**Kick-off: fixed-wing target drone**

A firm that hires out aerial targets to gunnery ranges needs a new fixed-wing target drone. Its aircraft fly several times a day, are rigged by changing crews and land hard. We plan 150 a year.

**Load and size**
- Carries 5 kg of mission equipment, which may be split into two packages. Balance must stay right with none of it and with all of it.
- Take-off mass under 25 kg, everything included.
- Span up to 3.1 m. Broken down for the van, no piece may be longer than 2.1 m. One person rigs it with hand tools.

**Flight**
- Two hours at 30 m/s.
- Climb of 5 m/s fully loaded.
- Full control up to 45 m/s, and 5 g in manoeuvres.

**Launch and landing**
- It leaves by a ground run or from the firm's rail launchers. The shuttle pulls from below with a 12 mm cross pin and reaches 22 m/s in 4 m.
- It lands on the range's strip, level or tail down, sinking at up to 2 m/s. Nothing may stay bent, and the propeller must not touch.
- It uses the firm's stock wheels: 230 mm across, 12 mm bore, hub 24 mm long.

**Surroundings and safety**
- It stands in full sun, with its skin at up to 60 °C.
- One flat battery or one broken switch must not cost control.
- Loss of the control signal must stop the propulsion.

We build in our own shop, whose trade is formed plastic sheet, light woodwork and small metal parts. We have no room for laminating composites, and we can neither anneal nor age aluminium.

## Design

## What the flights ask for

I plan on 14 kg empty. With 5 kg of payload and 2.8 kg of fuel that makes 22 kg, before the wheels. The launcher gives 22² / (2 × 4) = 60.5 m/s², or 6.2 g, so it pulls with 22 × 60.5 = 1,330 N. I use 1,350 N. Wheels can bring it to 23 kg and 1,390 N, so the sums for launch, 5 g and landing must be redone at that mass. For a landing at 2 m/s I take 1,000 N on each wheel, with a quarter of that sideways at the ground. That figure is an estimate and needs a drop test.

## Petrol in front, wings that come off

At 30 m/s I expect about 31 N of drag. With a propeller efficiency of 0.6, that is 31 × 30 / 0.6 = 1.55 kW at the shaft. Two hours take 3.1 kWh, which would mean about 15 kg of batteries at 0.2 kWh/kg. Petrol it is.

A pusher would leave the nose free. But engine, mufflers and propeller weigh 2.3 kg, and moving them from 150 to 1,000 mm behind the propeller plane shifts the balance by 2.3 × 850 / 14 = 140 mm, almost half a chord. A payload that may be absent cannot correct that. The engine goes in front.

A one-piece wing would have to stop at 2.1 m. For the same lift and speed its induced drag is (2.8 / 2.1)² = 1.8 times that of a 2.8 m wing. I choose 2.8 m in two panels, with about 0.8 m² of area. At 22 m/s this needs a lift coefficient of about 0.9, which leaves room before the stall.

## An engine sized by the climb

At 25 m/s, with about 25 N of drag, a 5 kW engine and a propeller efficiency of 0.5 leave (2,500 − 620) / 216 = 8.7 m/s of climb. Half the engine would leave 2.9 m/s and miss the target. I buy a 70 cc flat twin that drives a 560 mm propeller directly. Its torque is 5,000 W / 838 rad/s = 6 N m.

Four turned posts hold it 34.8 mm ahead of a mount plate, and the throttle servo fits in that gap. The 12 mm firewall has a tapered rim, so thrust draws it into its seat. A tapped steel doubler behind it takes the mount's screws.

## Skins without laminating

Glass laminate would suit the skins, but we cannot make it. At 150 a year, one set of forming tools for ABS sheet is enough: 2 mm for the fuselage and 1.6 mm for the wings. Walls that run along the pull lean by 0.05 to leave the tool. Laser-cut plywood frames and ribs carry the loads, and sintered nylon takes the odd shapes such as tips, saddle and hatch lugs.

ABS grows by 90 millionths per kelvin, so 40 K of sun strains a held skin by 0.36 per cent. Stringers therefore keep the flat wing panels under 55 mm wide. At the root, the panel of 51 mm between spar cap and front stringer buckles at about 3.75 × (1.6 / 51)² = 0.37 per cent. Without that stringer it would be 98 mm wide and buckle at 0.10. The middle stringer runs on behind the servo bay to the end rib. If it stopped at the aileron's root, the panel there would be 59 mm wide and buckle at 0.28; at 40 mm it holds to 3.75 × (1.6 / 40)² = 0.6 per cent. The widest panel, 54 mm ahead of the lower spar cap, would come to only 0.33 if it were flat and its edges could turn freely. It relies on its slight curve, its bonded edges and some give in the caps.

The tail's control rods are aluminium. Over 524 mm, a bare ABS boom would outgrow them by 1.4 mm, which is 4 degrees of elevator. Four carbon strips along 360 mm of the boom should hold this under one degree.

## The wing joint

At 5 g a panel lifts about 495 N, centred 0.52 m outside the root, and 1.7 kg of wing relieves it: 257 − 42 = 215 N m. A carbon tube of 28 × 24 mm has a section modulus of 992 mm³ and sees 217 MPa. It reaches 500 mm into each wing, in a glass sleeve boxed between plywood webs. A 10 mm pin, 160 mm behind it, sets the incidence. One M6 screw from below clamps each wing to a steel tang, and the electric plug mates as the wing slides on. Wings jigged on their own joiner would fit only their own hull, so one master jig sets the root fittings of all hulls and wings.

## Landing gear and hook

The gear is one bow of 10 mm 7075-T6. Its root, 39 mm wide, bears 1,000 × 202 + 250 × 270 = 269 N m, which is 414 MPa against a yield of about 500. 6061-T6 yields near 275 and would stay bent. Since we cannot soften 7075, the bends are rolled to an inside radius of 95 mm, which stretches the outer fibre by 5 per cent.

On its wheels the propeller clears the ground by 64 mm with the hull level. I estimate that a hard landing takes 31 mm of this.

The launcher's pin pulls in a 6 mm aluminium hook. Hook and bow share one 9 mm plywood plate, tied to the frame behind it by an angle and to the frame ahead by two cheeks. A spring steel skid takes tail-down landings.

## Keeping the balance

Distances run aft from the propeller plane. The balance point should lie near 700 mm, about 30 per cent of the mean chord. The payload stations lie at 495 and 984 mm: 3 kg × 205 against 2 kg × 284 leaves 47 kg mm, or 2 mm of shift at 22 kg. The bladder's middle is at 718 mm, so fuel moves the balance by about as little. Each payload is strapped against a pad on the frame behind it, which takes the launch.

## Control forces

At 45 m/s and full throw an aileron asks for about 1,240 Pa × 0.031 m² × 0.063 m × 0.25 = 0.6 N m, an elevator 0.3 and the rudder 0.5. Each surface has its own servo with 3.2 N m at the stall. The levers multiply this by about 1.5, 1.3 and 1.2. The rudder has the least, and still gets about 3.5 N m at 90 per cent of stall.

## Fuel and wiring

A 3.8 litre bladder collapses as it empties, so the pickup draws no air. A 75 ml header tank follows it. Closed bulkheads ahead of and behind the tank bay keep its leaks from ignition and batteries, and the bay drains beside the keel. One hose without a joint runs on past the ignition to the carburettor.

Two 5 Ah packs feed the servos through separate fuses and diodes. The supply stays on unless two main switches in series both close their contacts, so a broken lead or one broken switch leaves it on. The ignition has its own pack, and a cut-off that opens when the signal is lost. In nose and bay frame the leads are pressed sideways into ears. The closed bulkheads have slit grommets, whose bare holes let a servo plug pass.

## Assembly and service

The frames are bonded into a skeleton, with gear and tail servos, and the shells close round it. The bolted tailplane follows, then engine and mount as one unit, then the contents through two hatches, then the wings. The tail cone unscrews to show the control links. The bladder comes out through the front hatch, which then bares the gear frame's bolts.

## Check against the brief

- **5 kg payload:** missed for ordinary equipment; the stations hold 2.2 litres. The front one asks for 3 / 0.9 = 3.3 kg per litre, where solid aluminium has 2.7, and must grow round the same middle. So must the rear one, unless the buyer's equipment reaches 2 / 1.3 = 1.5. Still to be worked out are both sizes, from the buyer's equipment, and with them the hull's lines, hatches, frames and tank.
- **Balance, none to all:** the shift is small, from 2.5 mm forward with payload and no fuel to 3 mm aft with fuel alone. The starting point near 700 mm isn't shown yet; it has to be worked out from weighed parts, wheels included. A part load must be shared 3 to 2.
- **Under 25 kg:** to be weighed; I expect 22.5 to 23 kg with wheels.
- **Span and longest piece:** met, at 2.8 m of 3.1 and 1.89 m of 2.1.
- **One person, hand tools:** to be tested.
- **Two hours at 30 m/s:** to be tested. At 0.7 kg/kWh it burns 2.2 of 2.8 kg.
- **5 m/s climb:** to be tested; 8.7 calculated.
- **Control at 45 m/s:** servo torque suffices; to be flown.
- **Ground run:** to be tested; only the rudder steers.
- **5 g, launcher pull:** to be proof-loaded.
- **Several flights a day:** open; the fatigue life of bow, spindle and joiner must be calculated.
- **Launcher pin:** met. The hook's throat, about 18 mm between its inner corners, takes the 12 mm pin.
- **Stock wheels:** met. Each 11.96 mm spindle is 32 mm long for the 24 mm hub. A plain 1.2 mm fillet at its root would hold a square-edged hub off the collar, so the fillet is sunk 0.2 mm into the spindle and 0.7 mm into the collar. In a hard landing it sees about 600 MPa, against a yield of 750.
- **Hard landing:** to be drop-tested. At the bow's outer bolt holes the stress would reach 498 MPa if the clamping relieved nothing. That leaves no margin to the yield, so the bow must be widened there.
- **Propeller clearance:** about 33 mm left; to be tested.
- **60 °C skin:** to be tested; the widest wing panels may ripple. Reckoned as flat, with edges that turn freely, the 54 mm panel falls short of 0.36 per cent and the 51 mm one barely reaches it. Any panel that ripples needs another stringer.
- **Broken switch:** met. An open contact or a broken lead leaves the power on. A single main switch that failed closed would cut it, so there are two in series, and only both together cut the power. Before each flight crews must turn each one off alone; the power has to stay on.
- **Flat battery:** met. One full pack alone lasts 5 Ah / 3 A = 1.7 hours, but after two hours of sharing only 2 Ah or 40 minutes, so the aircraft must turn home. The single power board remains a common point of failure; any part of it that can cut both feeds must be doubled.
- **Signal loss:** to be tested. The cut-off opens only when its own signal stops, so the autopilot must be set to drop that signal when the radio link is lost.
- **Own shop:** met for laminating, as carbon and glass parts are bought, and for aluminium, which is worked as supplied. The sintered nylon must be ordered outside.

Other weak spots remain. Petrol attacks ABS where the paint is damaged, and a cracked shell can fail in flight. A petrol-proof polyester film is therefore bonded over the tank bay inside, and over the skin outside wherever filler, relief valve and drains can wet it. Its hold on ABS in petrol must be tested. The screw on the rudder's tiller passes an elevator rod by about 2 mm; how far the rod sways there is still to be determined.

The model that follows does not have the larger payload stations, and must not be released without them. Nor is the petrol-proof film drawn in it; the notes on the fuel call for it.

design.py (build123d, millimetres) builds the pieces and their assembly, and ends with product, the parts list, where each made piece names the folder of its shop programs. Its other words: bodies: what moves as one, the first standing still; joins: how the copies of a body hold; joints: a tree, each at 0 in the pose drawn; loops: pins that close a linkage; cables: drawn only; order: each copy with the way it comes from, and how far; show: about six seconds of the product at work; carries: the load of its use; yearly: how many are made in a year; spec: the ratings, loads, sizes and flows of such a product; drives: what moves each axis; tools: tool points with their payload; balances: it walks, flies, swims or balances. Part 1 of 5:

FILE: design.py
"""Fixed-wing target drone.

Aircraft axes: x aft from the propeller plane, y to the right wing, z up from the thrust line.
PARKED sets it on the floor, on its two feet and its tail skid.
"""

import functools
import math

from build123d import *


BOND = 0.1  # methacrylate adhesive between a skin and what it lies on
SEAM = 0.09  # half of the bond line between two skins
PLAY = 0.15  # each side of a tab in its slot
DRAFT = 0.05  # slope of all formed walls against their pull

# ---------------------------------------------------------------- fuselage skin
HULL_WALL = 2
INSIDE = HULL_WALL + BOND  # what is bonded into the hull ends this far under its surface
NOSE_X, TAIL_X = 245, 1812
HULL = [  # x, half width, keel, crown, height of the widest line
    (215, 48, -46, 42, 2),
    (320, 67, -60, 58, 8),
    (430, 82, -72, 69, 11),
    (560, 91, -82, 75, 11),
    (700, 94, -88, 76, 8),
    (860, 91, -91, 70, 1),
    (1100, 77, -89, 52, -12),
    (1340, 58, -80, 30, -21),
    (1600, 38, -63, 9, -24),
    (1842, 21, -46, -8, -25),
]
CROWN_FULL, KEEL_FULL = 3.1, 3.4  # fullness of the sections: 2 is an ellipse
TAIL_CONE = [(0, 1), (14, 0.9), (26, 0.7), (36, 0.42), (44, 0.14)]  # behind TAIL_X, size of the section
TAIL_POINT_Z = -14
FRONT_SILL = ((340, 40), (662, 64))  # ends of the hatch's lower edge, x and z
REAR_SILL = ((895, 51), (1330, 11))
HATCH_GAP, HATCH_R = 0.5, 10.5
GROMMET_AT, GROMMET_HOLE = (313, -6), 25  # the bare hole passes a plug cap
SIDE_SCREW_Z = [8 - 14 * k for k in range(4)]
CLEAT_SCREW_AT = (265, 21)
CONE_SPIGOT, CONE_SCREW_AT = 10, (TAIL_X - 5, -41)
DRAIN_X, DRAIN_D = (698, 862), 5  # ahead of each frame of the tank bay
ACCESS_D = 11  # for the screw of each elevator link
RUDDER_ACCESS_AT, RUDDER_ACCESS_D = (1701, -0.5), 9  # for that of the rudder link, on the right side
SWITCH_AT = ((400, 5), (1110, 5), (1130, 5))  # ignition switch and the two main switches, on the right side

# ---------------------------------------------------------------- wing
WING_SKIN = 1.6
WING_X, WING_Z, INCIDENCE = 623, 34, 1  # leading edge at the root
ROOT_Y, PANEL_Y = 100, 1312
ROOT_CHORD, END_CHORD, END_LEAD = 316, 262, -19  # END_LEAD: leading edge at PANEL_Y, against that of the root
# Section inside the skin, in per cent of the chord; straight from the last point to the trailing edge
WING_FOIL = (
    ((0, 0), (0.4, 1.1), (1.5, 2.2), (5, 4.2), (10, 6), (20, 7.9), (30, 8.5), (42, 8.4), (56, 7.4), (72, 5.3)),
    ((0, 0), (0.4, -1.1), (1.5, -2.1), (5, -3.4), (10, -4), (18, -4.2), (28, -3.9)),
)
# Sections of a tip, fanned out: leading edge outboard and set back, trailing edge outboard, thickness
WING_TIP = [(0, 0, 0, 1), (20, 0.5, 28, 0.99), (35, 5, 51, 0.92), (47, 15, 69, 0.74), (56, 30, 82, 0.44), (61, 46, 88, 0.1)]
STUB_Y, STUB_END = 30, ROOT_Y - 0.3  # the wing root fairing starts inside the hull
STUB_GROW, STUB_BEVEL, STUB_BLEND = 3.8, 2.3, 2
AILERON_Y, AILERON_CHORD = 825, 62
END_GAP, HINGE_GAP = 1.5, 1  # beside and ahead of a control surface

# ---------------------------------------------------------------- tail
TAIL_SKIN = 1.1
STAB_X, STAB_Z, STAB_Y = 1640, -43, 392
STAB_CHORD, STAB_END_LEAD = 158, 20  # the trailing edge is straight across
TAIL_SIDE = ((0, 0), (0.5, 1), (2, 1.9), (6, 3.1), (14, 4.2), (28, 4.7), (42, 4.5), (55, 3.8))
TAIL_FOIL = (TAIL_SIDE, tuple((x, -z) for x, z in TAIL_SIDE))
STAB_TIP = [(0, 0, 0, 1), (6, 0.5, 14, 0.98), (11, 2, 24, 0.88), (15, 6, 31, 0.66), (18, 12, 35, 0.15)]
ELEVATOR_CHORD, ELEVATOR_Y = 50, 32
FIN_FOOT_Z, FIN_TOP_Z = -18, 218
FIN_LEAD, FIN_TRAIL = (1324, 1653), 1798  # leading edge at foot and top; the trailing edge is upright
RUDDER_X, RUDDER_SWEEP = 1700, 10  # hinge line at z = 0
FIN_HALF = (10.5, 5.5)  # half thickness inside the skin, at foot and top
FIN_SIDE = ((0, 0), (0.6, 0.16), (3, 0.36), (10, 0.62), (25, 0.87), (50, 1), (75, 0.93), (100, 0.72))  # to the hinge line

WING = Pos(WING_X, 0, WING_Z) * Rot(0, INCIDENCE, 0)
STAB = Pos(STAB_X, 0, STAB_Z)
SIDES = (-1, 1)  # left, right
UP = (Align.CENTER, Align.CENTER, Align.MIN)
DOWN = (Align.CENTER, Align.CENTER, Align.MAX)


def between(a, b, t):
    return a + (b - a) * t


def slope_angle(slope):
    return math.degrees(math.atan(slope))


def sided(place, side):
    """A place on the right side, or its mirror image on the left."""
    if side > 0:
        return place
    plane = Plane(place)
    return Plane(*((v.X, -v.Y, v.Z) for v in (plane.origin, plane.x_dir, plane.z_dir))).location


def chain(*points):
    return [Edge.make_line(a, b) for a, b in zip(points, points[1:])]


def block(xs, ys, zs):
    return Solid.make_box(*(abs(b - a) for a, b in (xs, ys, zs)), Plane((min(xs), min(ys), min(zs))))


def prism(face, way, start, end):
    """The face, drawn out along a direction from one distance to another."""
    return Solid.extrude(face.moved(Pos(Vector(way) * start)), Vector(way) * (end - start))


def outline(corners, plane=Plane.XY):
    """A face through corners (u, v) or (u, v, radius)."""
    face = Face(Wire.make_polygon([c[:2] for c in corners]))
    for c in corners:
        if len(c) > 2:
            face = face.fillet_2d(c[2], [face.vertices().sort_by_distance((c[0], c[1], 0))[0]])
    return plane * (face if face.normal_at().Z > 0 else -face)


def box_face(us, vs):
    return outline([(us[0], vs[0]), (us[1], vs[0]), (us[1], vs[1]), (us[0], vs[1])])


def hull_row(x):
    """Half width, keel, crown and widest line at x, on smooth curves through HULL."""
    k = max(0, min(len(HULL) - 2, sum(row[0] <= x for row in HULL) - 1))

    def slope(i, j):
        if i in (0, len(HULL) - 1):
            a, b = HULL[min(i, len(HULL) - 2):][:2]
            chord = (b[j] - a[j]) / (b[0] - a[0])
            return 1.5 * chord - 0.5 * slope(1 if i == 0 else i - 1, j)
        a, b, c = HULL[i - 1:i + 2]
        return between((b[j] - a[j]) / (b[0] - a[0]), (c[j] - b[j]) / (c[0] - b[0]), (b[0] - a[0]) / (c[0] - a[0]))

    a, b = HULL[k:k + 2]
    h = b[0] - a[0]
    t = (x - a[0]) / h
    return [(1 + 2 * t) * (1 - t) ** 2 * a[j] + t * (1 - t) ** 2 * h * slope(k, j) + t * t * (3 - 2 * t) * b[j] + t * t * (t - 1) * h * slope(k + 1, j) for j in range(1, 5)]


def hull_point(row, turn, inset=0):
    """(y, z) on a section, from the crown (turn 0) over the right side to the keel (turn 1)."""
    def spot(turn):
        half, keel, crown, mid = row
        s, c = math.sin(math.pi * turn), math.cos(math.pi * turn)
        high, n = (crown - mid, CROWN_FULL) if c > 0 else (mid - keel, KEEL_FULL)
        r = (abs(s) ** n + abs(c) ** n) ** (-1 / n)
        return Vector(half * r * s, mid + (high - DRAFT * half * r * s) * r * c)

    along = (spot(turn + 1e-4) - spot(turn - 1e-4)).normalized()
    p = spot(turn) + (Vector(along.Y, -along.X) if 0 < turn < 1 else Vector(0, 2 * turn - 1)) * inset
    return p.X, p.Y


def hull_curve(row, inset, place):
    """The right half of a section; place turns (y, z) into a point."""
    points = [Vector(place(*hull_point(row, k / 16, inset))) for k in range(17)]
    origin = Vector(place(0, 0))
    ways = [(Vector(place(way, -DRAFT)) - origin) * (b - a).length for way, a, b in ((1, *points[:2]), (-1, *points[-2:]))]
    return Edge.make_spline(points, ways, parameters=list(range(17)), scale=False)


@functools.cache
def hull_body(inset, skirt=0, whole=False):
    """The right half of the hull, with a drafted skirt past the centre plane; or both halves."""
    wires = []
    for k in range(25):
        x = between(HULL[0][0], HULL[-1][0], k / 24)
        curve = hull_curve(hull_row(x), inset, lambda y, z: (x, y, z))
        top, keel = curve @ 0, curve @ 1
        if whole:
            rest = [hull_curve(hull_row(x), inset, lambda y, z: (x, -y, z))]
        else:
            rest = chain(keel, keel + Vector(0, -skirt, -DRAFT * skirt), top + Vector(0, -skirt, DRAFT * skirt), top)
        wires.append(Wire([curve, *rest]))
    return Solid.make_loft(wires)


def hull_side(x, z, inset=0):
    """How far the hull's side lies from the centre plane."""
    low, high = 0, 1
    for _ in range(30):
        turn = (low + high) / 2
        low, high = (turn, high) if hull_point(hull_row(x), turn, inset)[1] > z else (low, turn)
    return hull_point(hull_row(x), turn, inset)[0]


def hull_part(region, inset):
    """What a region holds of the hull, from a depth under its surface inward."""
    return (hull_body(inset, whole=True) & region).solids()[0]


def on_hull(x, z, side):
    """A place on the hull's side, with its z axis pointing out."""
    def spot(x, z):
        return Vector(x, side * hull_side(x, z), z)

    aft, up = spot(x + 1, z) - spot(x - 1, z), spot(x, z + 1) - spot(x, z - 1)
    return Plane(spot(x, z), aft, up.cross(aft) * side).location


def foil_side(side, chord, grow, thick=1):
    """One side of a section, grown outward: its curved part as points (x, z), and the corner at the trailing edge."""
    sign = math.copysign(1, side[1][1])
    points = [Vector(x, z * thick) * (chord / 100) for x, z in side]
    last = (Vector(chord, 0) - points[-1]).normalized()
    ways = [Vector(0, sign), *(((b - a).normalized() * (c - b).length + (c - b).normalized() * (b - a).length).normalized() for a, b, c in zip(points, points[1:], points[2:])), last]
    grown = [p + Vector(-w.Y, w.X) * (sign * grow) for p, w in zip([*points, Vector(chord, 0)], [*ways, last])]
    return grown[:-1], grown[-1], (ways[0], last)


def foil_edges(side, chord, grow, place, thick=1):
    """The edges of one side, from the leading to the trailing edge; place turns (x, z) into a point."""
    points, corner, ways = foil_side(side, chord, grow, thick)
    steps = [0]
    for a, b in zip(side, side[1:]):
        steps.append(steps[-1] + math.dist(a, b))
    at = lambda p: Vector(place(p.X, p.Y))
    ways = [(at(w) - at(Vector())) * ((b - a).length / step) for w, a, b, step in ((ways[0], *points[:2], steps[1]), (ways[1], *points[-2:], steps[-1] - steps[-2]))]
    curve = Edge.make_spline([at(p) for p in points], ways, parameters=steps, scale=False)
    blunt = [Vector(chord + 0.8 * grow, 0.65 * corner.Y), Vector(chord + grow, 0)] if grow > 0 else []
    return [curve, *chain(*(at(p) for p in (points[-1], corner, *blunt)))]


def foil_z(side, chord, x, grow=-BOND):
    """Height of one side of a section, x behind its leading edge."""
    edge = next(edge for edge in foil_edges(side, chord, grow, lambda x, z: (x, z, 0)) if (edge @ 1).X > x)
    low, high = 0, 1
    for _ in range(20):
        t = (low + high) / 2
        low, high = (t, high) if (edge @ t).X < x else (low, t)
    return (edge @ t).Y


def nose_section(foil, chord, xs):
    """The corners of a bevelled strip that lies in a section's nose."""
    return [(x, round(foil_z(side, chord, x), 2)) for side, run in zip(foil, (xs, xs[::-1])) for x in run]


def foil_wire(foil, chord, grow, place, thick=1, skirt=0, half=1):
    """A whole section; with a skirt, its upper (half 1) or lower (-1) side and a drafted foot past the chord line."""
    if not skirt:
        return Wire([edge for side in foil for edge in foil_edges(side, chord, grow, place, thick)])
    foot = [(chord + grow, 0), (chord + grow + 2 * DRAFT * skirt, -half * skirt), (-grow - 2 * DRAFT * skirt, -half * skirt), (-grow, 0)]
    return Wire([*foil_edges(foil[half < 0], chord, grow, place), *chain(*(place(*p) for p in foot))])


def wing_at(y):
    """Leading edge and chord, inside the skin, in the wing's axes."""
    t = (y - ROOT_Y) / (PANEL_Y - ROOT_Y)
    return END_LEAD * t, between(ROOT_CHORD, END_CHORD, t)


def stab_at(y):
    t = abs(y) / STAB_Y
    return STAB_END_LEAD * t, STAB_CHORD - STAB_END_LEAD * t


def panel_body(foil, at, stations, grow, **how):
    """A straight-tapered surface through stations along y."""
    return Solid.make_loft([foil_wire(foil, at(y)[1], grow, lambda x, z: (at(y)[0] + x, y, z), **how) for y in stations], ruled=True)


def tip_body(foil, at, y0, rows, grow):
    """A tip: round in front and pointed behind."""
    wires = []
    for out, back, rear, thick in rows:
        lead, trail = Vector(at(y0 + out)[0] + back, y0 + out), Vector(sum(at(y0 + rear)), y0 + rear)
        aft = (trail - lead).normalized()
        wires.append(foil_wire(foil, (trail - lead).length, grow, lambda x, z: lead + aft * x + Vector(0, 0, z), thick))
    return Solid.make_loft(wires)


def foil_face(foil, lead, chord, grow, end):
    """A section in the XY plane, cut off at x = end."""
    edges = []
    for side in foil:
        points, corner, _ = foil_side(side, chord, grow)
        cut = between(points[-1], corner, (end - lead - points[-1].X) / (corner.X - points[-1].X)) + Vector(lead, 0)
        edges += [foil_edges(side, chord, grow, lambda x, z: (lead + x, z, 0))[0], *chain(points[-1] + Vector(lead, 0), cut, Vector(end, 0))]
    face = Face(Wire(edges))
    return face if face.normal_at().Z > 0 else -face


def rear_slope(side):
    """Slope of the straight part of a section's side."""
    return side[-1][1] / (100 - side[-1][0])


def stub_body(inset):
    """The wing root fairing that is formed with the hull."""
    end, bevel = STUB_END - inset, STUB_BEVEL - 0.4 * inset
    rows = [(STUB_Y - inset, (ROOT_Y - STUB_Y) * DRAFT), (end - bevel, 0), (end, -bevel)]
    return WING * Solid.make_loft([foil_wire(WING_FOIL, ROOT_CHORD, STUB_GROW - inset + flare, lambda x, z: (x, y, z)) for y, flare in rows], ruled=True)


def hinge_x(z):
    return RUDDER_X + z * math.tan(math.radians(RUDDER_SWEEP))


def fin_at(z):
    """Leading edge and half thickness inside the skin."""
    t = (z - FIN_FOOT_Z) / (FIN_TOP_Z - FIN_FOOT_Z)
    return between(*FIN_LEAD, t), between(*FIN_HALF, t)


def fin_curve(z, grow):
    """The right side of the fin at a height, from the leading edge to the hinge line."""
    sweep = math.hypot(1, (FIN_LEAD[1] - FIN_LEAD[0]) / (FIN_TOP_Z - FIN_FOOT_Z))
    lead, half = fin_at(z)
    lead += HULL_WALL * sweep
    length = hinge_x(z) - lead
    points = [Vector(lead + length * u / 100 - grow * sweep * max(0, 1 - u / 1.2), half * v + grow * min(1, u / 0.7), z) for u, v in FIN_SIDE]
    return Edge.make_spline(points, parameters=[math.sqrt(u) for u, _ in FIN_SIDE])


def fin_body(grow, skirt, top=FIN_TOP_Z + 12):
    """The right half of the fin, to just behind the hinge line, with a drafted skirt past the centre plane."""
    wires = []
    for z in (FIN_FOOT_Z - grow, top):
        curve, back = fin_curve(z, grow), Vector(hinge_x(z) + 2 + grow, 0, z)
        wires.append(Wire([curve, *chain(curve @ 1, back, back + Vector(0.2 * skirt, -skirt, 0), curve @ 0 + Vector(-0.2 * skirt, -skirt, 0), curve @ 0)]))
    return Solid.make_loft(wires, ruled=True)


def faired_hull(inset, skirt):
    """The right half of the hull with its wing root fairing, blended."""
    hull, stub = hull_body(inset, skirt), stub_body(inset)
    body = hull.fuse(stub).solids()[0]
    return body.fillet(STUB_BLEND + inset / 2, new_edges(hull, stub, combined=body))


@functools.cache
def shell_room(skirt=8):
    """All that lies inside the right shell."""
    return faired_hull(HULL_WALL, skirt).fuse(fin_body(0, skirt, FIN_TOP_Z + 14)).solids()[0]


@functools.cache
def shell_blank():
    """The right shell as it is formed, before it is routed."""
    outer = faired_hull(0, 4).fuse(fin_body(HULL_WALL, 4)).solids()[0]
    return (outer & block((NOSE_X, TAIL_X), (SEAM, 200), (-200, FIN_TOP_Z))).solids()[0].cut(shell_room()).solids()[0]


def mirrored(piece):
    with BuildPart() as other:
        add(mirror(piece, Plane.XZ, mode=Mode.PRIVATE))
    return other.part


# ================================================================ standard parts
def make_cap_screw(d, length):
    head = {3: 5.5, 4: 7, 5: 8.5, 6: 10}[d]
    with BuildPart() as screw:
        Cylinder(head / 2, d, align=UP)
        Cylinder(d / 2, length, align=DOWN)
        chamfer(screw.edges().sort_by(Axis.Z)[0], 0.1 * d)
        chamfer(screw.edges().sort_by(Axis.Z)[-1], 0.1 * d)
        with BuildSketch(Plane.XY.offset(d)):
            RegularPolygon({3: 2.5, 4: 3, 5: 4, 6: 5}[d] / 2, 6, major_radius=False)
        extrude(amount=-0.55 * d, mode=Mode.SUBTRACT)
    return screw.part


def make_button_screw(d, length):
    head, high = {3: 5.7, 4: 7.6, 5: 9.5, 6: 10.5}[d], 0.55 * d
    with BuildPart() as screw:
        with BuildSketch(Plane.XZ):
            with BuildLine():
                Polyline((0.2 * head, high), (0, high), (0, -length), (0.4 * d, -length), (d / 2, 0.1 * d - length), (d / 2, 0), (head / 2, 0), (head / 2, 0.15 * high))
                RadiusArc((0.2 * head, high), (head / 2, 0.15 * high), 0.6 * head)
            make_face()
        revolve(axis=Axis.Z)
        with BuildSketch(Plane.XY.offset(high)):
            RegularPolygon(0.3 * d, 6, major_radius=False)
        extrude(amount=-0.6 * high, mode=Mode.SUBTRACT)
    return screw.part


def make_tapping_screw(d, length):
    head, high = 1.9 * d, 0.83 * d
    with BuildPart() as screw:
        with BuildSketch(Plane.XZ):
            Polygon((0, -length), (0.1 * d, -length), (d / 2, 0.8 * d - length), (d / 2, 0), (head / 2, 0), (head / 2, 0.58 * high), (0.33 * head, high), (0, high), align=None)
        revolve(axis=Axis.Z)
        with BuildSketch(Plane.XY.offset(high)):
            Rectangle(d, 0.22 * d)
            Rectangle(0.22 * d, d)
        extrude(amount=-0.5 * high, mode=Mode.SUBTRACT)
    return screw.part


def make_nut(d, flats, high, collar=0):
    with BuildPart() as nut:
        with BuildSketch():
            RegularPolygon(flats / 2, 6, major_radius=False)
        extrude(amount=high)
        if collar:
            Cylinder(0.46 * flats, high + collar, align=UP)
        Hole(d / 2)
    return nut.part


def make_ring(bore, outside, length):
    with BuildPart() as ring:
        Cylinder(outside / 2, length, align=UP)
        Hole(bore / 2)
    return ring.part


def make_insert():
    with BuildPart() as insert:
        Cylinder(2.5, 6, align=DOWN)
        Hole(2)
    return insert.part


CLINCH = {3: (4.2, 6.3, 1.5), 5: (6.4, 8.7, 2), 6: (8.7, 11, 4)}  # hole, body and height of a self-clinching nut
CLINCH_HOLE = CLINCH[3][0]


def make_clinch_nut(d):
    hole, body, high = CLINCH[d]
    with BuildPart() as nut:
        Cylinder(body / 2, high, align=UP)
        Cylinder(hole / 2, 0.9, align=DOWN)
        Hole(d / 2)
    return nut.part


def make_stud(length):
    with BuildPart() as stud:
        Cylinder(1.5, length, align=DOWN)
        chamfer(stud.edges().filter_by(GeomType.CIRCLE), 0.3)
    return stud.part


SLIT, SLEEVE_HOLE = 0.2, 12  # the bare hole of a sleeve grommet passes a servo's plug


def make_grommet():
    """Slit, so that it goes round the plug lead once the cap is through the hole."""
    hole, bore, wall, flange, lip = GROMMET_HOLE, 7, HULL_WALL, 30, 2
    with BuildPart() as grommet:
        with Locations((0, 0, lip / 2), (0, 0, -wall - lip / 2)):
            Cylinder(flange / 2, lip)
        fillet(grommet.edges().filter_by(GeomType.CIRCLE), 0.4 * lip)
        Cylinder(hole / 2, wall, align=DOWN)
        Hole(bore / 2)
        Box(flange, SLIT, flange, align=(Align.MIN, Align.CENTER, Align.CENTER), mode=Mode.SUBTRACT)
    return grommet.part


def make_sleeve_grommet():
    """For a thick panel: it has one flange, is slit to go round its lead, and is pushed in."""
    bore, length, lip, grip = 6, 8, 1.5, 0.15
    with BuildPart() as grommet:
        Cylinder(SLEEVE_HOLE / 2 + lip, lip, align=UP)
        fillet(grommet.edges().sort_by(Axis.Z)[-1], 0.4 * lip)
        Cylinder(SLEEVE_HOLE / 2 + grip, length, align=DOWN)
        Hole(bore / 2)
        Box(SLEEVE_HOLE, SLIT, 3 * length, align=(Align.MIN, Align.CENTER, Align.CENTER), mode=Mode.SUBTRACT)
    return grommet.part


# Standard servo: the ears' underside lies on z = 0, the output is the z axis, the long end points to -x
SERVO_L, SERVO_W, SERVO_UP, SERVO_DOWN, SERVO_AXIS = 40.4, 20, 10, 26.7, 10.1
SERVO_EARS, SERVO_EAR_T = 54.5, 2.5
SERVO_MID = SERVO_AXIS - SERVO_L / 2
SERVO_HOLES = [(SERVO_MID + x * 49.5 / 2, y * 5) for x in SIDES for y in SIDES]
SERVO_LEAD, LEAD_NOTCH = (SERVO_AXIS, 0, 4 - SERVO_DOWN), 4
SERVO_TORQUE, SERVO_SPEED = 3.2, 460  # N m at the stall, degrees a second
ARM_TOP, ARM_T, ARM_HOLES = 16.6, 4, (14, 18, 22)


def make_servo_case():
    with BuildPart() as case:
        with Locations((SERVO_MID, 0, -SERVO_DOWN)):
            Box(SERVO_L, SERVO_W, SERVO_UP + SERVO_DOWN, align=UP)
        fillet(case.edges().filter_by(Axis.Z), 1)
        for z in (5, -17.5):  # seams of lid and floor, over their O-rings
            with BuildSketch(Plane.XY.offset(z)):
                with Locations((SERVO_MID, 0)):
                    Rectangle(SERVO_L + 1, SERVO_W + 1)
                    RectangleRounded(SERVO_L - 0.5, SERVO_W - 0.5, 0.8, mode=Mode.SUBTRACT)
            extrude(amount=0.25, mode=Mode.SUBTRACT)
        with BuildSketch():
            with Locations((SERVO_MID, 0)):
                RectangleRounded(SERVO_EARS, SERVO_W, 1.6)
            with Locations(*SERVO_HOLES):
                Circle(1.6, mode=Mode.SUBTRACT)  # eyelets
        extrude(amount=SERVO_EAR_T)
        with BuildSketch(Plane.XY.offset(SERVO_UP)):
            Circle(6.5)
            with Locations((-8, 0)):
                Circle(5)
        extrude(amount=1.6)
        with Locations((0, 0, SERVO_UP + 1.6)):
            Hole(3, 8)
    return case.part


def make_servo_output():
    """The splined output with its aluminium arm, which points to +x."""
    with BuildPart() as output:
        with Locations((0, 0, ARM_TOP)):
            Cylinder(2.95, 12.8, align=DOWN)
            Cylinder(5, 4.6, align=DOWN)
            Cylinder(2.7, 1.5, align=UP)
        with BuildSketch(Plane.XY.offset(ARM_TOP)):
            Polygon((0, -4.5), (ARM_HOLES[-1], -3), (ARM_HOLES[-1], 3), (0, 4.5), align=None)
            with Locations((ARM_HOLES[-1], 0)):
                Circle(3)
            with Locations(*[(x, 0) for x in ARM_HOLES]):
                Circle(1.5, mode=Mode.SUBTRACT)
        extrude(amount=-ARM_T)
    return output.part


def servo_window():
    """Cut-out and screw holes of a servo in a plate, with a notch that lets its lead pass."""
    with BuildSketch() as window:
        with Locations((SERVO_MID, 0)):
            Rectangle(SERVO_L + 0.5, SERVO_W + 0.5)
        with Locations((SERVO_AXIS, 0)):
            RectangleRounded(2 * LEAD_NOTCH, LEAD_NOTCH, 1.5)
        with Locations(*SERVO_HOLES):
            Circle(PILOT / 2)
    return window.sketch


# M3 ball link: the ball's centre is the origin, its collar stands on z = -BALL_HIGH, the shank points to +x
BALL_D, BALL_HIGH, BALL_TOP, LINK_L, LINK_THREAD, JAM_NUT_H = 7.9, 4.5, 3, 20, 12, 2.4
PILOT, SMALL_PILOT = 2.2, 1.6  # for tapping screws of 2.9 and 2.2


def make_link():
    with BuildPart() as link:
        Cylinder(5.5, 4)
        with BuildSketch(Plane.YZ.offset(4)):
            Circle(2.75)
        extrude(amount=LINK_L - 4)
        with BuildSketch(Plane.YZ.offset(LINK_L)):
            Circle(1.5)
        extrude(amount=-LINK_THREAD, mode=Mode.SUBTRACT)
        Sphere(BALL_D / 2 + 0.03, rotation=(0, 0, 90), mode=Mode.SUBTRACT)
    return link.part


def make_link_ball():
    neck = math.sqrt((BALL_D / 2) ** 2 - BALL_TOP ** 2)
    with BuildPart() as ball:
        with BuildSketch(Plane.XZ):
            with BuildLine():
                Polyline((neck, BALL_TOP), (1.5, BALL_TOP), (1.5, -BALL_HIGH), (3, -BALL_HIGH), (neck, -BALL_TOP))
                ThreePointArc((neck, -BALL_TOP), (BALL_D / 2, 0), (neck, BALL_TOP))
            make_face()
        revolve(axis=Axis.Z)
    return ball.part


# Pinned hinge points: the pin is the y axis, the fork's shank points to -x and the eye's to +x
WING_HINGE, TAIL_HINGE = (4.5, 20), (3.2, 15)  # diameter, length of each shank
HINGE_GLUE = 0.1


def make_hinge_fork(d, length):
    with BuildPart() as fork:
        with BuildSketch():
            with BuildLine():
                Polyline((d / 2, 0), (-length, 0), (-length, d / 4), (d / 2 - length, d / 2), (0, d / 2))
                RadiusArc((0, d / 2), (d / 2, 0), d / 2)
            make_face()
        revolve(axis=Axis.X)
        with Locations((0.4 * d, 0, 0)):
            Box(2 * d, 0.36 * d, 2 * d, mode=Mode.SUBTRACT)
        Cylinder(d / 6, d / 2, rotation=(90, 0, 0))
    return fork.part


def make_hinge_eye(d, length):
    with BuildPart() as eye:
        with BuildSketch():
            Polygon((0.55 * d, 0), (length, 0), (length, d / 4), (length - d / 2, d / 2), (0.55 * d, d / 2), align=None)
        revolve(axis=Axis.X)
        with BuildSketch(Plane.XZ):
            with Locations((d / 2, 0)):
                SlotCenterToCenter(d, 0.8 * d)
            Circle(d / 6 + 0.02, mode=Mode.SUBTRACT)
        extrude(amount=0.165 * d, both=True)
    return eye.part


STRAP_T, STRAP_W = 1.2, 20


def make_strap(inside):
    """A hook-and-loop strap round a section that lies in the YZ plane."""
    with BuildPart() as strap:
        with BuildSketch(Plane.YZ):
            add(offset(inside, STRAP_T, mode=Mode.PRIVATE))
            add(inside, mode=Mode.SUBTRACT)
        extrude(amount=STRAP_W / 2, both=True)
    return strap.part


def make_case(size, r=3, sockets=()):
    """A bought box that stands on z = 0; sockets: x, y, length and width of the keyed sockets in its top."""
    with BuildPart() as case:
        Box(*size, align=UP)
        fillet(case.edges().filter_by(Axis.Z), r)
        chamfer(case.edges().group_by(Axis.Z)[-1], 1)
        for x, y, long, wide in sockets:
            with Locations((x, y, size[2])):
                Box(long, wide, 4, align=DOWN, mode=Mode.SUBTRACT)
    return case.part


def make_pad(size):
    with BuildPart() as pad:
        with BuildSketch():
            RectangleRounded(*size[:2], 4)
        extrude(amount=size[2])
    return pad.part


SWITCH_NUT_H = 3


def make_switch():
    """Sealed miniature toggle switch, whose lever is pulled to unlock it; the case's face lies on z = 0."""
    with BuildPart() as switch:
        Box(13.2, 7.9, 9.7, align=DOWN)
        Cylinder(3, 9, align=UP)
        with Locations(Pos(0, 0, 8) * Rot(0, -5, 0)):
            Cylinder(1.2, 4, align=UP)
            with Locations((0, 0, 4)):
                Cone(2, 1.7, 9, align=UP)
        with Locations((-4.7, 0, -9.7), (0, 0, -9.7)):
            Box(0.8, 2, 4.2, align=DOWN)
    return switch.part


# Eight-pin wing connector, keyed by its uneven pins; it mates along z, at z = 0
PLUG_W, PLUG_T, PLUG_L, PLUG_PINS = 28, 10, 12, [(x, 2 * y) for x in (-9, -4, 1, 9) for y in SIDES]


def make_wing_connector(male):
    with BuildPart() as connector:
        with BuildSketch():
            SlotOverall(PLUG_W, PLUG_T)
        extrude(amount=PLUG_L if male else -PLUG_L)
        with Locations(*PLUG_PINS):
            if male:
                Cylinder(0.9, 6, align=DOWN)
            else:
                Hole(1, 7)
    return connector.part


# ================================================================ bent sheet
LEVER_T, LEVER_R = 2.5, 2.5


def make_angle_piece(foot, blade, ends):
    """Sheet with one square bend along x, between ends: the foot lies on z = 0 toward +y, the blade (x, z) stands up behind y = 0."""
    with BuildPart() as piece:
        extrude(foot, LEVER_T, dir=(0, 0, 1))
        extrude(Plane.XZ.offset(LEVER_R) * blade, LEVER_T, dir=(0, -1, 0))
        with BuildSketch(Plane.YZ.offset(ends[0])):
            with Locations((0, LEVER_R + LEVER_T)):
                Circle(LEVER_R + LEVER_T)
                Circle(LEVER_R, mode=Mode.SUBTRACT)
                Rectangle(20, 20, align=(Align.MAX, Align.MAX), mode=Mode.INTERSECT)
        extrude(amount=ends[1] - ends[0])
    return piece.part


def pierced(corners, holes):
    """An outline with round holes (u, v, d)."""
    with BuildSketch() as plate:
        add(outline(corners))
        for u, v, d in holes:
            with Locations((u, v)):
                Circle(d / 2, mode=Mode.SUBTRACT)
    return plate.sketch


def folded(runs, t):
    """A strip that runs along +x with its underside on z = 0: each run is (length, width at its end) or (angle up, radius, width).
    Gives its solids, and the place at the start of each run and at the end."""
    solids, places, wide = [], [Location()], runs[0][-1]
    for run in runs:
        if len(run) == 2:
            flat = outline([(0, -wide / 2), (run[0], -run[1] / 2), (run[0], run[1] / 2), (0, wide / 2)])
            solids.append(places[-1] * prism(flat, (0, 0, 1), 0, t))
            places.append(places[-1] * Pos(run[0], 0, 0))
        else:
            centre = t + run[1] if run[0] > 0 else -run[1]
            section = outline([(-wide / 2, 0), (wide / 2, 0), (wide / 2, t), (-wide / 2, t)], Plane.YZ)
            solids.append(places[-1] * Solid.revolve(section, abs(run[0]), Axis((0, 0, centre), (0, -run[0], 0))))
            places.append(places[-1] * Pos(0, 0, centre) * Rot(0, -run[0], 0) * Pos(0, 0, -centre))
        wide = run[-1]
    return solids, places


# ================================================================ wing, in its own axes
# At 5 g and 22 kg: 215 N m at the root, 215 MPa in the joiner, 50 MPa in the carbon caps. The sleeve is boxed between two webs, which hand its
# 800 N to the whole depth of four thick ribs: 2.7 MPa of shear in them. 40 K of sun against the carbon caps puts 7 MPa into the skins.
# Stringers keep the flat panels under 52 wide, where they buckle at 9.8 MPa or more, as does the lower nose panel, 54 wide between nose stringer and cap
JOINER_D, JOINER_WALL, JOINER_L = 28, 2, 1200
JOINER_FLOAT = 0.4  # set by a shim: sleeves, pins, tangs and plugs are bonded in a master jig, which the order leaves out
SLEEVE_BORE, SLEEVE_D, SLEEVE_L = 28.2, 30, 505
JOINER_AT, PIN_AT, TANG_AT, PLUG_AT = (66, 7), (226, 6), (30, 5), (140, 8)  # x and z on the root rib
# A steel tang stands out of each wing root fairing, and a screw from below clamps it to a steel bush that is bonded in a seat inside the wing
TANG_W, TANG_T, TANG_HEAD, TANG_PLAY, WING_BOLT_Y, WING_BOLT_WAY = 20, 6, (32, 6), 0.2, 120, 12
TANG_SLOT, TANG_WAY = Rectangle(TANG_W + 2 * TANG_PLAY, TANG_T + 2 * TANG_PLAY), SlotOverall(TANG_W + 8, TANG_T + 1)  # in the ribs, and routed in the shell
SEAT_W, SEAT_L, SEAT_BUSH_L = 32, 22, 8
PITOT_AT, PITOT_HOLE, PITOT_DROP, PITOT_BED = (135, 520), 12, 40, 0.4  # under the right wing, clear of the propeller's wash, on a bed of adhesive
PIN_D, PIN_COLLAR, PIN_NOSE = 10, (14, 3), 14
SPAR_CHORD, SPAR_TOP, CAP_W, CAP_T, WEB_T = 34, 8.55, 15, 3, 4  # the spar's place and the top of the section there, per cent
AILERON_SPAR_W, AILERON_HINGE_Z = 10, 5.5
HORN_Y, AILERON_HINGES = 1075, (-205, -40, 190)  # hinges along the hinge line, from the horn
SLEEVE_RIB_T, SLEEVE_BAY = 9, 154
RIBS = [*((ROOT_Y + k * (SLEEVE_RIB_T + SLEEVE_BAY), t) for k, t in enumerate((SLEEVE_RIB_T,) * 3 + (12,))), (AILERON_Y - END_GAP - 3, 3), (1024, 3), (1140, 3), (PANEL_Y - 3, 6)]  # inboard face, thickness
AILERON_RIB = 4  # the rib beside the aileron's root
SLEEVE_WEB, SLEEVE_WEB_Z = (SLEEVE_BAY - 2 * PLAY, 33, 3), 5.9
STRINGERS, STRINGER_T, STRINGER_BRIDGE = [(53, 7), (68, 7), (82, AILERON_RIB)], 3, 5.5  # per cent of the chord, and the rib where each ends
NOSE_STRINGER_CHORD, NOSE_STRINGER_W, NOSE_STRINGER_H = 14, 4, 8  # on the lower skin, just ahead of the sleeve's webs
LEADING_X, TRAILING_X = (0.7, 4, 11), (30, 5)  # corners of the strips that back the skins' seams, from the leading and from the trailing edge
LEAD_CHORD, LEAD_WAY = 43.5, (28, 14)  # the leads' holes in the ribs, between spar and stringer
TOP_SLOPE, UNDER_SLOPE = (abs(rear_slope(side)) for side in WING_FOIL)
HINGE_SWEEP = slope_angle((ROOT_CHORD - END_LEAD - END_CHORD) / (PANEL_Y - ROOT_Y))


def aileron_x(y):
    return sum(wing_at(y)) - AILERON_CHORD


def chord_x(y, share):
    lead, chord = wing_at(y)
    return lead + chord * share / 100


def spar_x(y):
    return chord_x(y, SPAR_CHORD)


def sweep_at(share):
    """How far a line of the same share of the chord runs forward, for each millimetre outboard."""
    return (chord_x(ROOT_Y, share) - chord_x(PANEL_Y, share)) / (PANEL_Y - ROOT_Y)


def under_wing(x, y):
    """A place on the lower skin, with its z axis pointing out."""
    lead, chord = wing_at(y)
    fore, here, aft = (foil_z(WING_FOIL[1], chord, x - lead + step, WING_SKIN) for step in (-1, 0, 1))
    return Pos(x, y, here) * Rot(0, -slope_angle((aft - fore) / 2), 0) * Rot(180, 0, 0)


def aft_section(x, grow):
    """Under and top side at x behind the aileron's hinge, against the hinge."""
    return -UNDER_SLOPE * (AILERON_CHORD - x) - grow - AILERON_HINGE_Z, TOP_SLOPE * (AILERON_CHORD - x) + grow - AILERON_HINGE_Z


AILERON = Pos(aileron_x(HORN_Y), HORN_Y, AILERON_HINGE_Z) * Rot(0, 0, HINGE_SWEEP)
UNDERSIDE = Pos(0, 0, aft_section(0, WING_SKIN)[0]) * Rot(0, -slope_angle(UNDER_SLOPE), 0)  # the flat lower skin, below the hinge
BAY = AILERON * UNDERSIDE
COVER_X, COVER_Y, COVER_T, COVER_GAP, COVER_R = (-102, -36), (-26, 52), WING_SKIN + BOND, 0.4, 5
LEDGE_X, LEDGE_Y, LEDGE_T = (-107, -30), (-34, 60), 6
BAY_X, BAY_Y = (-99, -39), (-14, 41)
COVER_SCREWS = [(x, y) for x in (-92, -46) for y in (-20, 46.5)]
LINK_Y, AILERON_SERVO_X = -5, -79
SERVO_PLUG, SERVO_PLUG_AT = (28, 8, 5), (-69, 51, COVER_T + LEDGE_T)
AILERON_SERVO = Plane((AILERON_SERVO_X, LINK_Y + ARM_TOP, COVER_T + SERVO_W / 2), (-1, 0, 0), (0, -1, 0)).location
HORN = Pos(0, LINK_Y - LEVER_R, 0) * Rot(180, 0, 0)
HORN_ENDS, HORN_BALL, HORN_SCREWS = (8, 34), (0, 22), [(14, 9), (28, 9)]


def cap_place(half):
    """Origin and length of the upper (1) or lower (-1) spar cap: x runs outboard along it, through its middle."""
    high, tilt = (SPAR_TOP, 0) if half > 0 else (-UNDER_SLOPE * (100 - SPAR_CHORD), UNDER_SLOPE)
    a, b = (Vector(spar_x(y), y, high * wing_at(y)[1] / 100 - half * (BOND + CAP_T / 2)) for y in (ROOT_Y + 1, PANEL_Y + 2))
    return Plane(a, b - a, Vector(1, 0, tilt).cross(b - a)).location, round((b - a).length)


def cap_middle(half, y):
    plane = Plane(cap_place(half)[0])
    return plane.origin + plane.x_dir * ((y - plane.origin.Y) / plane.x_dir.Y)


def rounded_box(xs, ys, r, grow=0):
    return outline([(x, y, r + grow) for x, y in ((xs[0] - grow, ys[0] - grow), (xs[1] + grow, ys[0] - grow), (xs[1] + grow, ys[1] + grow), (xs[0] - grow, ys[1] + grow))])


def wing_skin_trims(half):
    """What the router takes out of a skin, seen from above: the aileron's notch, and the servo bay below."""
    y0, y1 = AILERON_Y - END_GAP, PANEL_Y + 20
    trims = [outline([(aileron_x(y0) - HINGE_GAP, y0, 2.2), (ROOT_CHORD, y0), (ROOT_CHORD, y1), (aileron_x(y1) - HINGE_GAP, y1)])]
    if half < 0:
        centre = (BAY * Pos(sum(COVER_X) / 2, 0, 0)).position
        trims.append(Pos(centre.X, centre.Y) * Rot(0, 0, HINGE_SWEEP) * Pos(-sum(COVER_X) / 2, 0) * rounded_box(COVER_X, COVER_Y, COVER_R, COVER_GAP))
    return trims


@functools.cache
def make_wing_skin(half):
    with BuildPart() as skin:
        add(panel_body(WING_FOIL, wing_at, (ROOT_Y, PANEL_Y), WING_SKIN, skirt=2, half=half))
        add(block((-50, 400), (0, 1400), (half * SEAM, -half * 50)), mode=Mode.SUBTRACT)
        add(panel_body(WING_FOIL, wing_at, (ROOT_Y - 5, PANEL_Y + 5), 0, skirt=4, half=half), mode=Mode.SUBTRACT)
        for trim in wing_skin_trims(half):
            extrude(trim, 50, both=True, mode=Mode.SUBTRACT)
    return skin.part


def lower_skin_holes(side):
    """For the wing bolt, and on the right for the pitot mast."""
    holes = [(under_wing(TANG_AT[0], WING_BOLT_Y), WING_BOLT_WAY, 3), (under_wing(*PITOT_AT), PITOT_HOLE, 3)]
    return holes if side > 0 else [(sided(holes[0][0], side), *holes[0][1:])]


def make_lower_wing_skin(side):
    return drilled(make_wing_skin(-1) if side > 0 else mirrored(make_wing_skin(-1)), lower_skin_holes(side))


def make_pitot():
    """A mast with its pressure sensor in the foot; the flange lies on z = 0, the probe points to -x."""
    with BuildPart() as mast:
        with BuildSketch():
            SlotOverall(36, 18)
        extrude(amount=2)
        Cylinder(PITOT_HOLE / 2 - 0.1, 12, align=DOWN)
        with BuildSketch():
            SlotOverall(16, 6)
        extrude(amount=PITOT_DROP + 4)
        with Locations(Pos(-70, 0, PITOT_DROP) * Rot(0, -90, 0)):
            Cylinder(2.5, 70, align=DOWN)
            Hole(1, 20)
    return mast.part


def make_tip(foil, at, y0, rows, skin, hinge):
    """A hollow tip, open toward the end rib and closed beside the control surface."""
    with BuildPart() as room:
        add(tip_body(foil, at, y0, [(-2, 0, -2, 1), *rows[1:-2]], 0))
        add(block((hinge - HINGE_GAP - 3, 400), (y0 - 5, y0 + 1.5), (-50, 50)), mode=Mode.SUBTRACT)
    with BuildPart() as tip:
        add(tip_body(foil, at, y0, rows, skin))
        add(room.part, mode=Mode.SUBTRACT)
    return tip.part


@functools.cache
def make_wing_tip():
    return make_tip(WING_FOIL, wing_at, PANEL_Y, WING_TIP, WING_SKIN, aileron_x(PANEL_Y))


def root_holes(tang=TANG_SLOT):
    """Joiner sleeve, incidence pin, tang and connector, on the root section."""
    with BuildSketch() as holes:
        for at, d in ((JOINER_AT, SLEEVE_D + 0.3), (PIN_AT, PIN_D + 0.2)):
            with Locations(at):
                Circle(d / 2)
        add(Pos(*TANG_AT) * tang)
        with Locations(PLUG_AT):
            SlotOverall(PLUG_W + 0.3, PLUG_T + 0.3)
    return holes.sketch


def web_mid(y):
    return (cap_middle(1, y).Z + cap_middle(-1, y).Z) / 2


def stringer_edges(share, y):
    """Lower and upper edge of a stringer."""
    chord = wing_at(y)[1]
    return [foil_z(side, chord, chord * share / 100 + STRINGER_T / 2) for side in WING_FOIL[::-1]]


def stringer_mid(share, y):
    return sum(stringer_edges(share, y)) / 2


def half_lap(t, through, share, way):
    """The slot for a board of thickness t that crosses one of thickness through, open upward (1) or downward (-1)."""
    half = (t + through * sweep_at(share)) / 2 + PLAY
    return box_face((-half, half), (0, 30 * way))


def nose_stringer_foot(y):
    """The middle of its underside."""
    chord = wing_at(y)[1]
    return Vector(chord_x(y, NOSE_STRINGER_CHORD), y, foil_z(WING_FOIL[1], chord, chord * NOSE_STRINGER_CHORD / 100 - NOSE_STRINGER_W / 2))


def nose_stringer_place():
    """Origin and length, from the bolt seat to the end rib: x runs outboard along it, through its middle."""
    a, b = (nose_stringer_foot(y) for y in (sum(RIBS[0]) + SEAT_L + 0.5, RIBS[-1][0] - 0.5))
    return Plane(a, b - a, Vector(1, 0, 0).cross(b - a)).location * Pos(0, 0, NOSE_STRINGER_H / 2), math.floor((b - a).length)


def make_nose_stringer():
    with BuildPart() as stringer:
        Box(nose_stringer_place()[1], NOSE_STRINGER_W, NOSE_STRINGER_H, align=(Align.MIN, Align.CENTER, Align.CENTER))
    return stringer.part


def make_rib(k):
    y, t = RIBS[k]
    lead, chord = wing_at(y + t)
    last = k == len(RIBS) - 1
    if y > AILERON_Y:
        end = aileron_x(y + t) - (5 if last else HINGE_GAP + AILERON_SPAR_W + 0.2)
    else:
        end = lead + chord - (14 if k in (0, AILERON_RIB) else TRAILING_X[0] + 0.2)
    x, mid = spar_x(y + t / 2), web_mid(y)
    with BuildPart() as rib:
        with BuildSketch():
            add(foil_face(WING_FOIL, lead, chord, -BOND - 0.1 * last, end))
            for half in SIDES:  # notches for the caps
                middle = cap_middle(half, y + t / 2)
                with Locations(Pos(middle.X, middle.Z) * Rot(0, 0, slope_angle(UNDER_SLOPE) * (half < 0)) * Pos(0, half * (5 - 0.1))):
                    Rectangle(CAP_W + 2 * PLAY + 0.03 * t, CAP_T + 10, mode=Mode.SUBTRACT)
            if not last:
                add(Pos(x, mid) * half_lap(WEB_T, t, SPAR_CHORD, 1), mode=Mode.SUBTRACT)
            if k == 0:
                add(root_holes(), mode=Mode.SUBTRACT)
            elif not last:
                with Locations((wing_at(y)[0] + LEADING_X[-1] + PLAY, 0)):
                    Rectangle(30, 60, align=(Align.MAX, Align.CENTER), mode=Mode.SUBTRACT)
                foot = nose_stringer_foot(y + t / 2)
                add(Pos(foot.X, foot.Z + NOSE_STRINGER_H + PLAY) * half_lap(NOSE_STRINGER_W, t, NOSE_STRINGER_CHORD, -1), mode=Mode.SUBTRACT)
                for share in (share for share, end_rib in STRINGERS if k < end_rib):
                    add(Pos(chord_x(y + t / 2, share), stringer_mid(share, y)) * half_lap(STRINGER_T, t, share, 1), mode=Mode.SUBTRACT)
                with Locations((chord_x(y, LEAD_CHORD), mid)):
                    SlotOverall(*LEAD_WAY, mode=Mode.SUBTRACT)
                with Locations(JOINER_AT if y < ROOT_Y + SLEEVE_L else (x - 36, mid)):
                    Circle((SLEEVE_D + 0.3 if y < ROOT_Y + SLEEVE_L else 20) / 2, mode=Mode.SUBTRACT)
        extrude(amount=t)
    return rib.part


def rib_place(y, t, side):
    return Plane.XZ.offset(-(y + t) if side > 0 else y).location


def make_wing_sleeve():
    with BuildPart() as sleeve:
        Cylinder(SLEEVE_D / 2, SLEEVE_L, align=UP)
        Cylinder(SLEEVE_BORE / 2, JOINER_L / 2 - ROOT_Y + JOINER_FLOAT, align=UP, mode=Mode.SUBTRACT)
    return sleeve.part

def make_spar_cap():
    with BuildPart() as cap:
        Box(cap_place(1)[1], CAP_W, CAP_T, align=(Align.MIN, Align.CENTER, Align.CENTER))
    return cap.part


def along_web(y, share):
    return y * math.hypot(1, sweep_at(share))


def web_place(side, share=SPAR_CHORD, t=WEB_T):
    """A web's x runs outboard along it from the centre line, its y is up."""
    along = Vector(-sweep_at(share), side)
    return Plane((chord_x(0, share), 0, 0), along, along.cross(Vector(0, 0, 1))).location * Pos(0, 0, -t / 2)


def make_spar_web():
    """Half-lapped with every rib but the last."""
    y0, y1 = ROOT_Y + 0.5, RIBS[-1][0] - PLAY
    with BuildPart() as web:
        with BuildSketch():
            Polygon(*[(along_web(y, SPAR_CHORD), cap_middle(half, y).Z - half * (CAP_T / 2 + PLAY)) for y, half in ((y0, -1), (y1, -1), (y1, 1), (y0, 1))], align=None)
            for y, t in RIBS[:-1]:
                add(Pos(along_web(y + t / 2, SPAR_CHORD), web_mid(y) + PLAY) * half_lap(t, WEB_T, SPAR_CHORD, -1), mode=Mode.SUBTRACT)
        extrude(amount=WEB_T)
    return web.part


def make_stringer(k):
    """Stands from skin to skin; over the servo's bay only a bridge is left of the front one, and the middle one passes behind."""
    share, end_rib = STRINGERS[k]
    y0, y1 = sum(RIBS[0]) + PLAY, RIBS[end_rib][0] - PLAY
    bay = [HORN_Y + LEDGE_Y[0] - 6, HORN_Y + LEDGE_Y[1]]
    with BuildPart() as stringer:
        with BuildSketch():
            Polygon(*[(along_web(y, share), stringer_edges(share, y)[edge]) for y, edge in ((y0, 0), (y1, 0), (y1, 1), (y0, 1))], align=None)
            for y, t in RIBS[1:end_rib]:
                add(Pos(along_web(y + t / 2, share), stringer_mid(share, y) + PLAY) * half_lap(t, STRINGER_T, share, -1), mode=Mode.SUBTRACT)
            if k == 0:
                add(rounded_box([along_web(y, share) for y in bay], (-30, stringer_edges(share, bay[1])[1] - STRINGER_BRIDGE), 5), mode=Mode.SUBTRACT)
        extrude(amount=STRINGER_T)
    return stringer.part


def make_sleeve_web():
    with BuildPart() as web:
        Box(*SLEEVE_WEB)
    return web.part


SLEEVE_WEBS = [Plane((JOINER_AT[0] + way * (SLEEVE_D / 2 + BOND + SLEEVE_WEB[2] / 2), sum(rib) + SLEEVE_BAY / 2, SLEEVE_WEB_Z), (0, 1, 0), (1, 0, 0)).location for rib in RIBS[:3] for way in SIDES]


def make_wing_tang():
    """Its head lies behind the stub rib; the wing bolt's thread is its z axis."""
    neck, nose, lead_in = STUB_RIB_Y - WING_BOLT_Y, TANG_W / 2, 2
    side = [(TANG_HEAD[0] / 2, neck - TANG_HEAD[1], 2), (TANG_HEAD[0] / 2, neck), (TANG_W / 2, neck), (TANG_W / 2, nose - 2 * lead_in), (TANG_W / 2 - lead_in, nose)]
    with BuildPart() as tang:
        extrude(pierced(side + [(-c[0], *c[1:]) for c in side[::-1]], [(0, 0, 6)]), TANG_T, dir=(0, 0, 1))
    return tang.part


def make_bolt_seat():
    """Fills the wing behind the root rib, and has a slot for the tang; drawn like a rib."""
    lead, chord = wing_at(sum(RIBS[0]) + SEAT_L)
    floor = TANG_AT[1] - TANG_T / 2
    with BuildPart() as seat:
        with BuildSketch():
            add(foil_face(WING_FOIL, lead, chord, -2 * BOND, chord - 20))
            with Locations((TANG_AT[0], floor)):
                Rectangle(SEAT_W, 80, mode=Mode.INTERSECT)
                Rectangle(TANG_W + 3 * TANG_PLAY, TANG_T + 3 * TANG_PLAY, align=(Align.CENTER, Align.MIN), mode=Mode.SUBTRACT)
        extrude(amount=SEAT_L)
        with Locations(Pos(TANG_AT[0], floor, SEAT_L / 2) * Rot(90, 0, 0)):
            Cylinder(WING_BOLT_WAY / 2 + BOND, 30, align=UP, mode=Mode.SUBTRACT)
            Cylinder(3.3, TANG_T + 4, align=DOWN, mode=Mode.SUBTRACT)
    return seat.part


def make_strip(section, ends, sweep=0):
    """A bevelled strip along y with the section (x, z); its ends are mitred by the sweep."""
    lean = math.tan(math.radians(sweep))
    with BuildPart() as strip:
        extrude(outline(section, Plane.XZ), 1000, both=True)
        extrude(outline([(x, y - x * lean) for x, y in ((-99, ends[0]), (99, ends[0]), (99, ends[1]), (-99, ends[1]))]), 50, both=True, mode=Mode.INTERSECT)
    return strip.part


def edge_strip(share, y0, y1, short):
    """Place and ends of a strip along a line of the same share of the chord, between two ribs."""
    middle, half = (y0 + y1) / 2, math.floor(along_web(y1 - y0, share) - short) / 2
    return Pos(chord_x(middle, share), middle, 0) * Rot(0, 0, slope_angle(sweep_at(share))), (-half, half)


LEADING_SECTION = nose_section(WING_FOIL, END_CHORD, LEADING_X)
LEADING, LEADING_ENDS = edge_strip(0, sum(RIBS[0]), RIBS[-1][0], 1)
TRAILING_SECTION = [(-x, half * (x * slope - BOND)) for half, slope, run in ((1, TOP_SLOPE, TRAILING_X), (-1, UNDER_SLOPE, TRAILING_X[::-1])) for x in run]
TRAILING, TRAILING_ENDS = edge_strip(100, sum(RIBS[0]), RIBS[AILERON_RIB][0], 4)


def hinge_holes(stations, hinge, way):
    """Blind holes for the shanks of hinge points, as (place, diameter, depth); the place's z points out of the hole."""
    return [(Plane((0, y, 0), (0, 1, 0), (-way, 0, 0)).location, hinge[0] + HINGE_GLUE, hinge[1] + 0.5) for y in stations]


def drilled(piece, holes):
    with BuildPart() as done:
        add(piece)
        for place, d, depth in holes:
            with Locations(place * Pos(0, 0, 3)):
                Cylinder(d / 2, depth + 3, align=DOWN, mode=Mode.SUBTRACT)
            with Locations(place * Pos(0, 0, -depth) * Rot(180, 0, 0)):
                Cone(d / 2, 0, 0.3 * d, align=UP, mode=Mode.SUBTRACT)
    return done.part


def along_hinge(y):
    return (y - HORN_Y) / math.cos(math.radians(HINGE_SWEEP))


AILERON_BEVEL, HINGE_LAND = 4, 1.2
AILERON_SECTION = [(0, -HINGE_LAND), (AILERON_BEVEL, aft_section(AILERON_BEVEL, WING_SKIN)[0]), *((AILERON_CHORD + 1, z) for z in aft_section(AILERON_CHORD + 1, WING_SKIN)),
                   (AILERON_BEVEL, aft_section(AILERON_BEVEL, WING_SKIN)[1]), (0, HINGE_LAND)]
AILERON_ENDS = (along_hinge(AILERON_Y), along_hinge(PANEL_Y - END_GAP))
AILERON_HOLES = hinge_holes(AILERON_HINGES, WING_HINGE, 1) + [(UNDERSIDE * HORN * Pos(*at), PILOT, 7.5) for at in HORN_SCREWS]
AILERON_SPAR_SECTION = [(x, aft_section(x, -BOND)[k]) for x, k in ((-HINGE_GAP - AILERON_SPAR_W, 0), (-HINGE_GAP, 0), (-HINGE_GAP, 1), (-HINGE_GAP - AILERON_SPAR_W, 1))]
AILERON_SPAR_ENDS = (along_hinge(AILERON_Y - END_GAP + PLAY), along_hinge(RIBS[-1][0] - PLAY))
AILERON_SPAR_HOLES = hinge_holes(AILERON_HINGES, WING_HINGE, -1)


def make_aileron():
    return drilled(make_strip(AILERON_SECTION, AILERON_ENDS, HINGE_SWEEP), AILERON_HOLES)


def make_aileron_spar():
    return drilled(make_strip(AILERON_SPAR_SECTION, AILERON_SPAR_ENDS, HINGE_SWEEP), AILERON_SPAR_HOLES)


def horn_blade(ends, ball):
    """A blade that leans forward from its bend to an eye over the hinge."""
    (x0, x1), (x, z), root = ends, ball, LEVER_R + LEVER_T
    return pierced([(x0, root), (x1, root), (x1, root + 3, 2), (x + 4, z + 6, 4), (x - 7, z + 6, 4), (x - 7, z - 4, 4), (x0, root + 5, 3)], [(x, z, CLINCH_HOLE)])


def horn_shape():
    x0, x1 = HORN_ENDS
    return pierced([(x0, 0), (x1, 0), (x1, 15, 3), (x0, 15, 3)], [(*at, 3.2) for at in HORN_SCREWS]), horn_blade(HORN_ENDS, HORN_BALL), HORN_ENDS


def make_horn():
    return make_angle_piece(*horn_shape())


def make_servo_ledge():
    with BuildPart() as ledge:
        with BuildSketch():
            add(rounded_box(LEDGE_X, LEDGE_Y, 4))
            add(rounded_box(BAY_X, BAY_Y, 1), mode=Mode.SUBTRACT)
            with Locations(*COVER_SCREWS):
                Circle(SMALL_PILOT / 2, mode=Mode.SUBTRACT)
        extrude(amount=LEDGE_T)
    return ledge.part


def ledge_place(side):
    """The left ledge is the right one turned over."""
    return sided(BAY, side) * (Pos(0, 0, COVER_T) if side > 0 else Pos(0, 0, COVER_T + LEDGE_T) * Rot(180, 0, 0))


@functools.cache
def make_servo_cover():
    """The bay's cover, with two posts that carry the servo on its side."""
    with BuildPart() as cover:
        with BuildSketch():
            add(rounded_box(COVER_X, COVER_Y, COVER_R))
            with Locations(*COVER_SCREWS):
                Circle(1.25, mode=Mode.SUBTRACT)
            with Locations((AILERON_SERVO_X, LINK_Y + ARM_T / 2)):
                SlotOverall(31, ARM_T + 2, mode=Mode.SUBTRACT)
        extrude(amount=COVER_T)
        for end in SIDES:
            with Locations(AILERON_SERVO * Pos(SERVO_MID + end * (SERVO_L / 2 + 4.6), 0, 0)):
                Box(8.6, SERVO_W, 12, align=DOWN)
        with Locations(*[AILERON_SERVO * Pos(*at) for at in SERVO_HOLES]):
            Hole(PILOT / 2, 9)
    return cover.part


def pin_profile():
    """Radius and z of the incidence pin, from its collar to its nose."""
    long = RIBS[0][1] + PIN_NOSE
    return [(0, -PIN_COLLAR[1]), (PIN_COLLAR[0] / 2, -PIN_COLLAR[1]), (PIN_COLLAR[0] / 2, 0), (PIN_D / 2, 0), (PIN_D / 2, long - 3), (PIN_D / 2 - 1.5, long), (0, long)]


def make_turned(profile):
    with BuildPart() as turned:
        with BuildSketch(Plane.XZ):
            Polygon(*profile, align=None)
        revolve(axis=Axis.Z)
    return turned.part


def make_incidence_pin():
    return make_turned(pin_profile())


def at_root(at, y, way):
    """A place on the root section of the right wing, its z pointing outboard (1) or inboard (-1)."""
    return Plane((at[0], y, at[1]), (1, 0, 0), (0, way, 0)).location


# ================================================================ tailplane, in its own axes
ELEVATOR_X, TAIL_SLOPE = STAB_CHORD - ELEVATOR_CHORD, rear_slope(TAIL_SIDE)
ELEVATOR = STAB * Pos(ELEVATOR_X, 0, 0)
ELEVATOR_HINGES = (85, 220, 355)
STAB_TUBE_D, STAB_TUBE_BORE, STAB_TUBE_X = 8, 6, 58
STAB_SPAR_W, STAB_BLOCK_Y = 8, 24
STAB_BOLT_X, SKID_BOLT_X, TAIL_SLEEVE_D, TAIL_SLEEVE_BORE = (30, 80), (16, 44), 8, 4.5
SLEEVE_WAYS = [*((x, TAIL_SLEEVE_D + 0.3) for x in STAB_BOLT_X), *((x, TAIL_SLEEVE_D + 1) for x in SKID_BOLT_X)]  # its own sleeves locate the tailplane; the skid's pass it freely
STAB_RIBS = [(190, 3), (STAB_Y - 2, 4)]
STAB_NOSE_X, STAB_SWEEP = (0.7, 3, 8), slope_angle(STAB_END_LEAD / STAB_Y)  # a strip backs the skins' seam
STAB_NOSE_SECTION, STAB_NOSE_ENDS = nose_section(TAIL_FOIL, stab_at(STAB_Y)[1], STAB_NOSE_X), (STAB_BLOCK_Y + 1, STAB_RIBS[-1][0] - 1)


def tail_half(x, grow):
    """Half the thickness at x behind the elevator's hinge."""
    return TAIL_SLOPE * (ELEVATOR_CHORD - x) + grow


ELEVATOR_BEVEL = 2
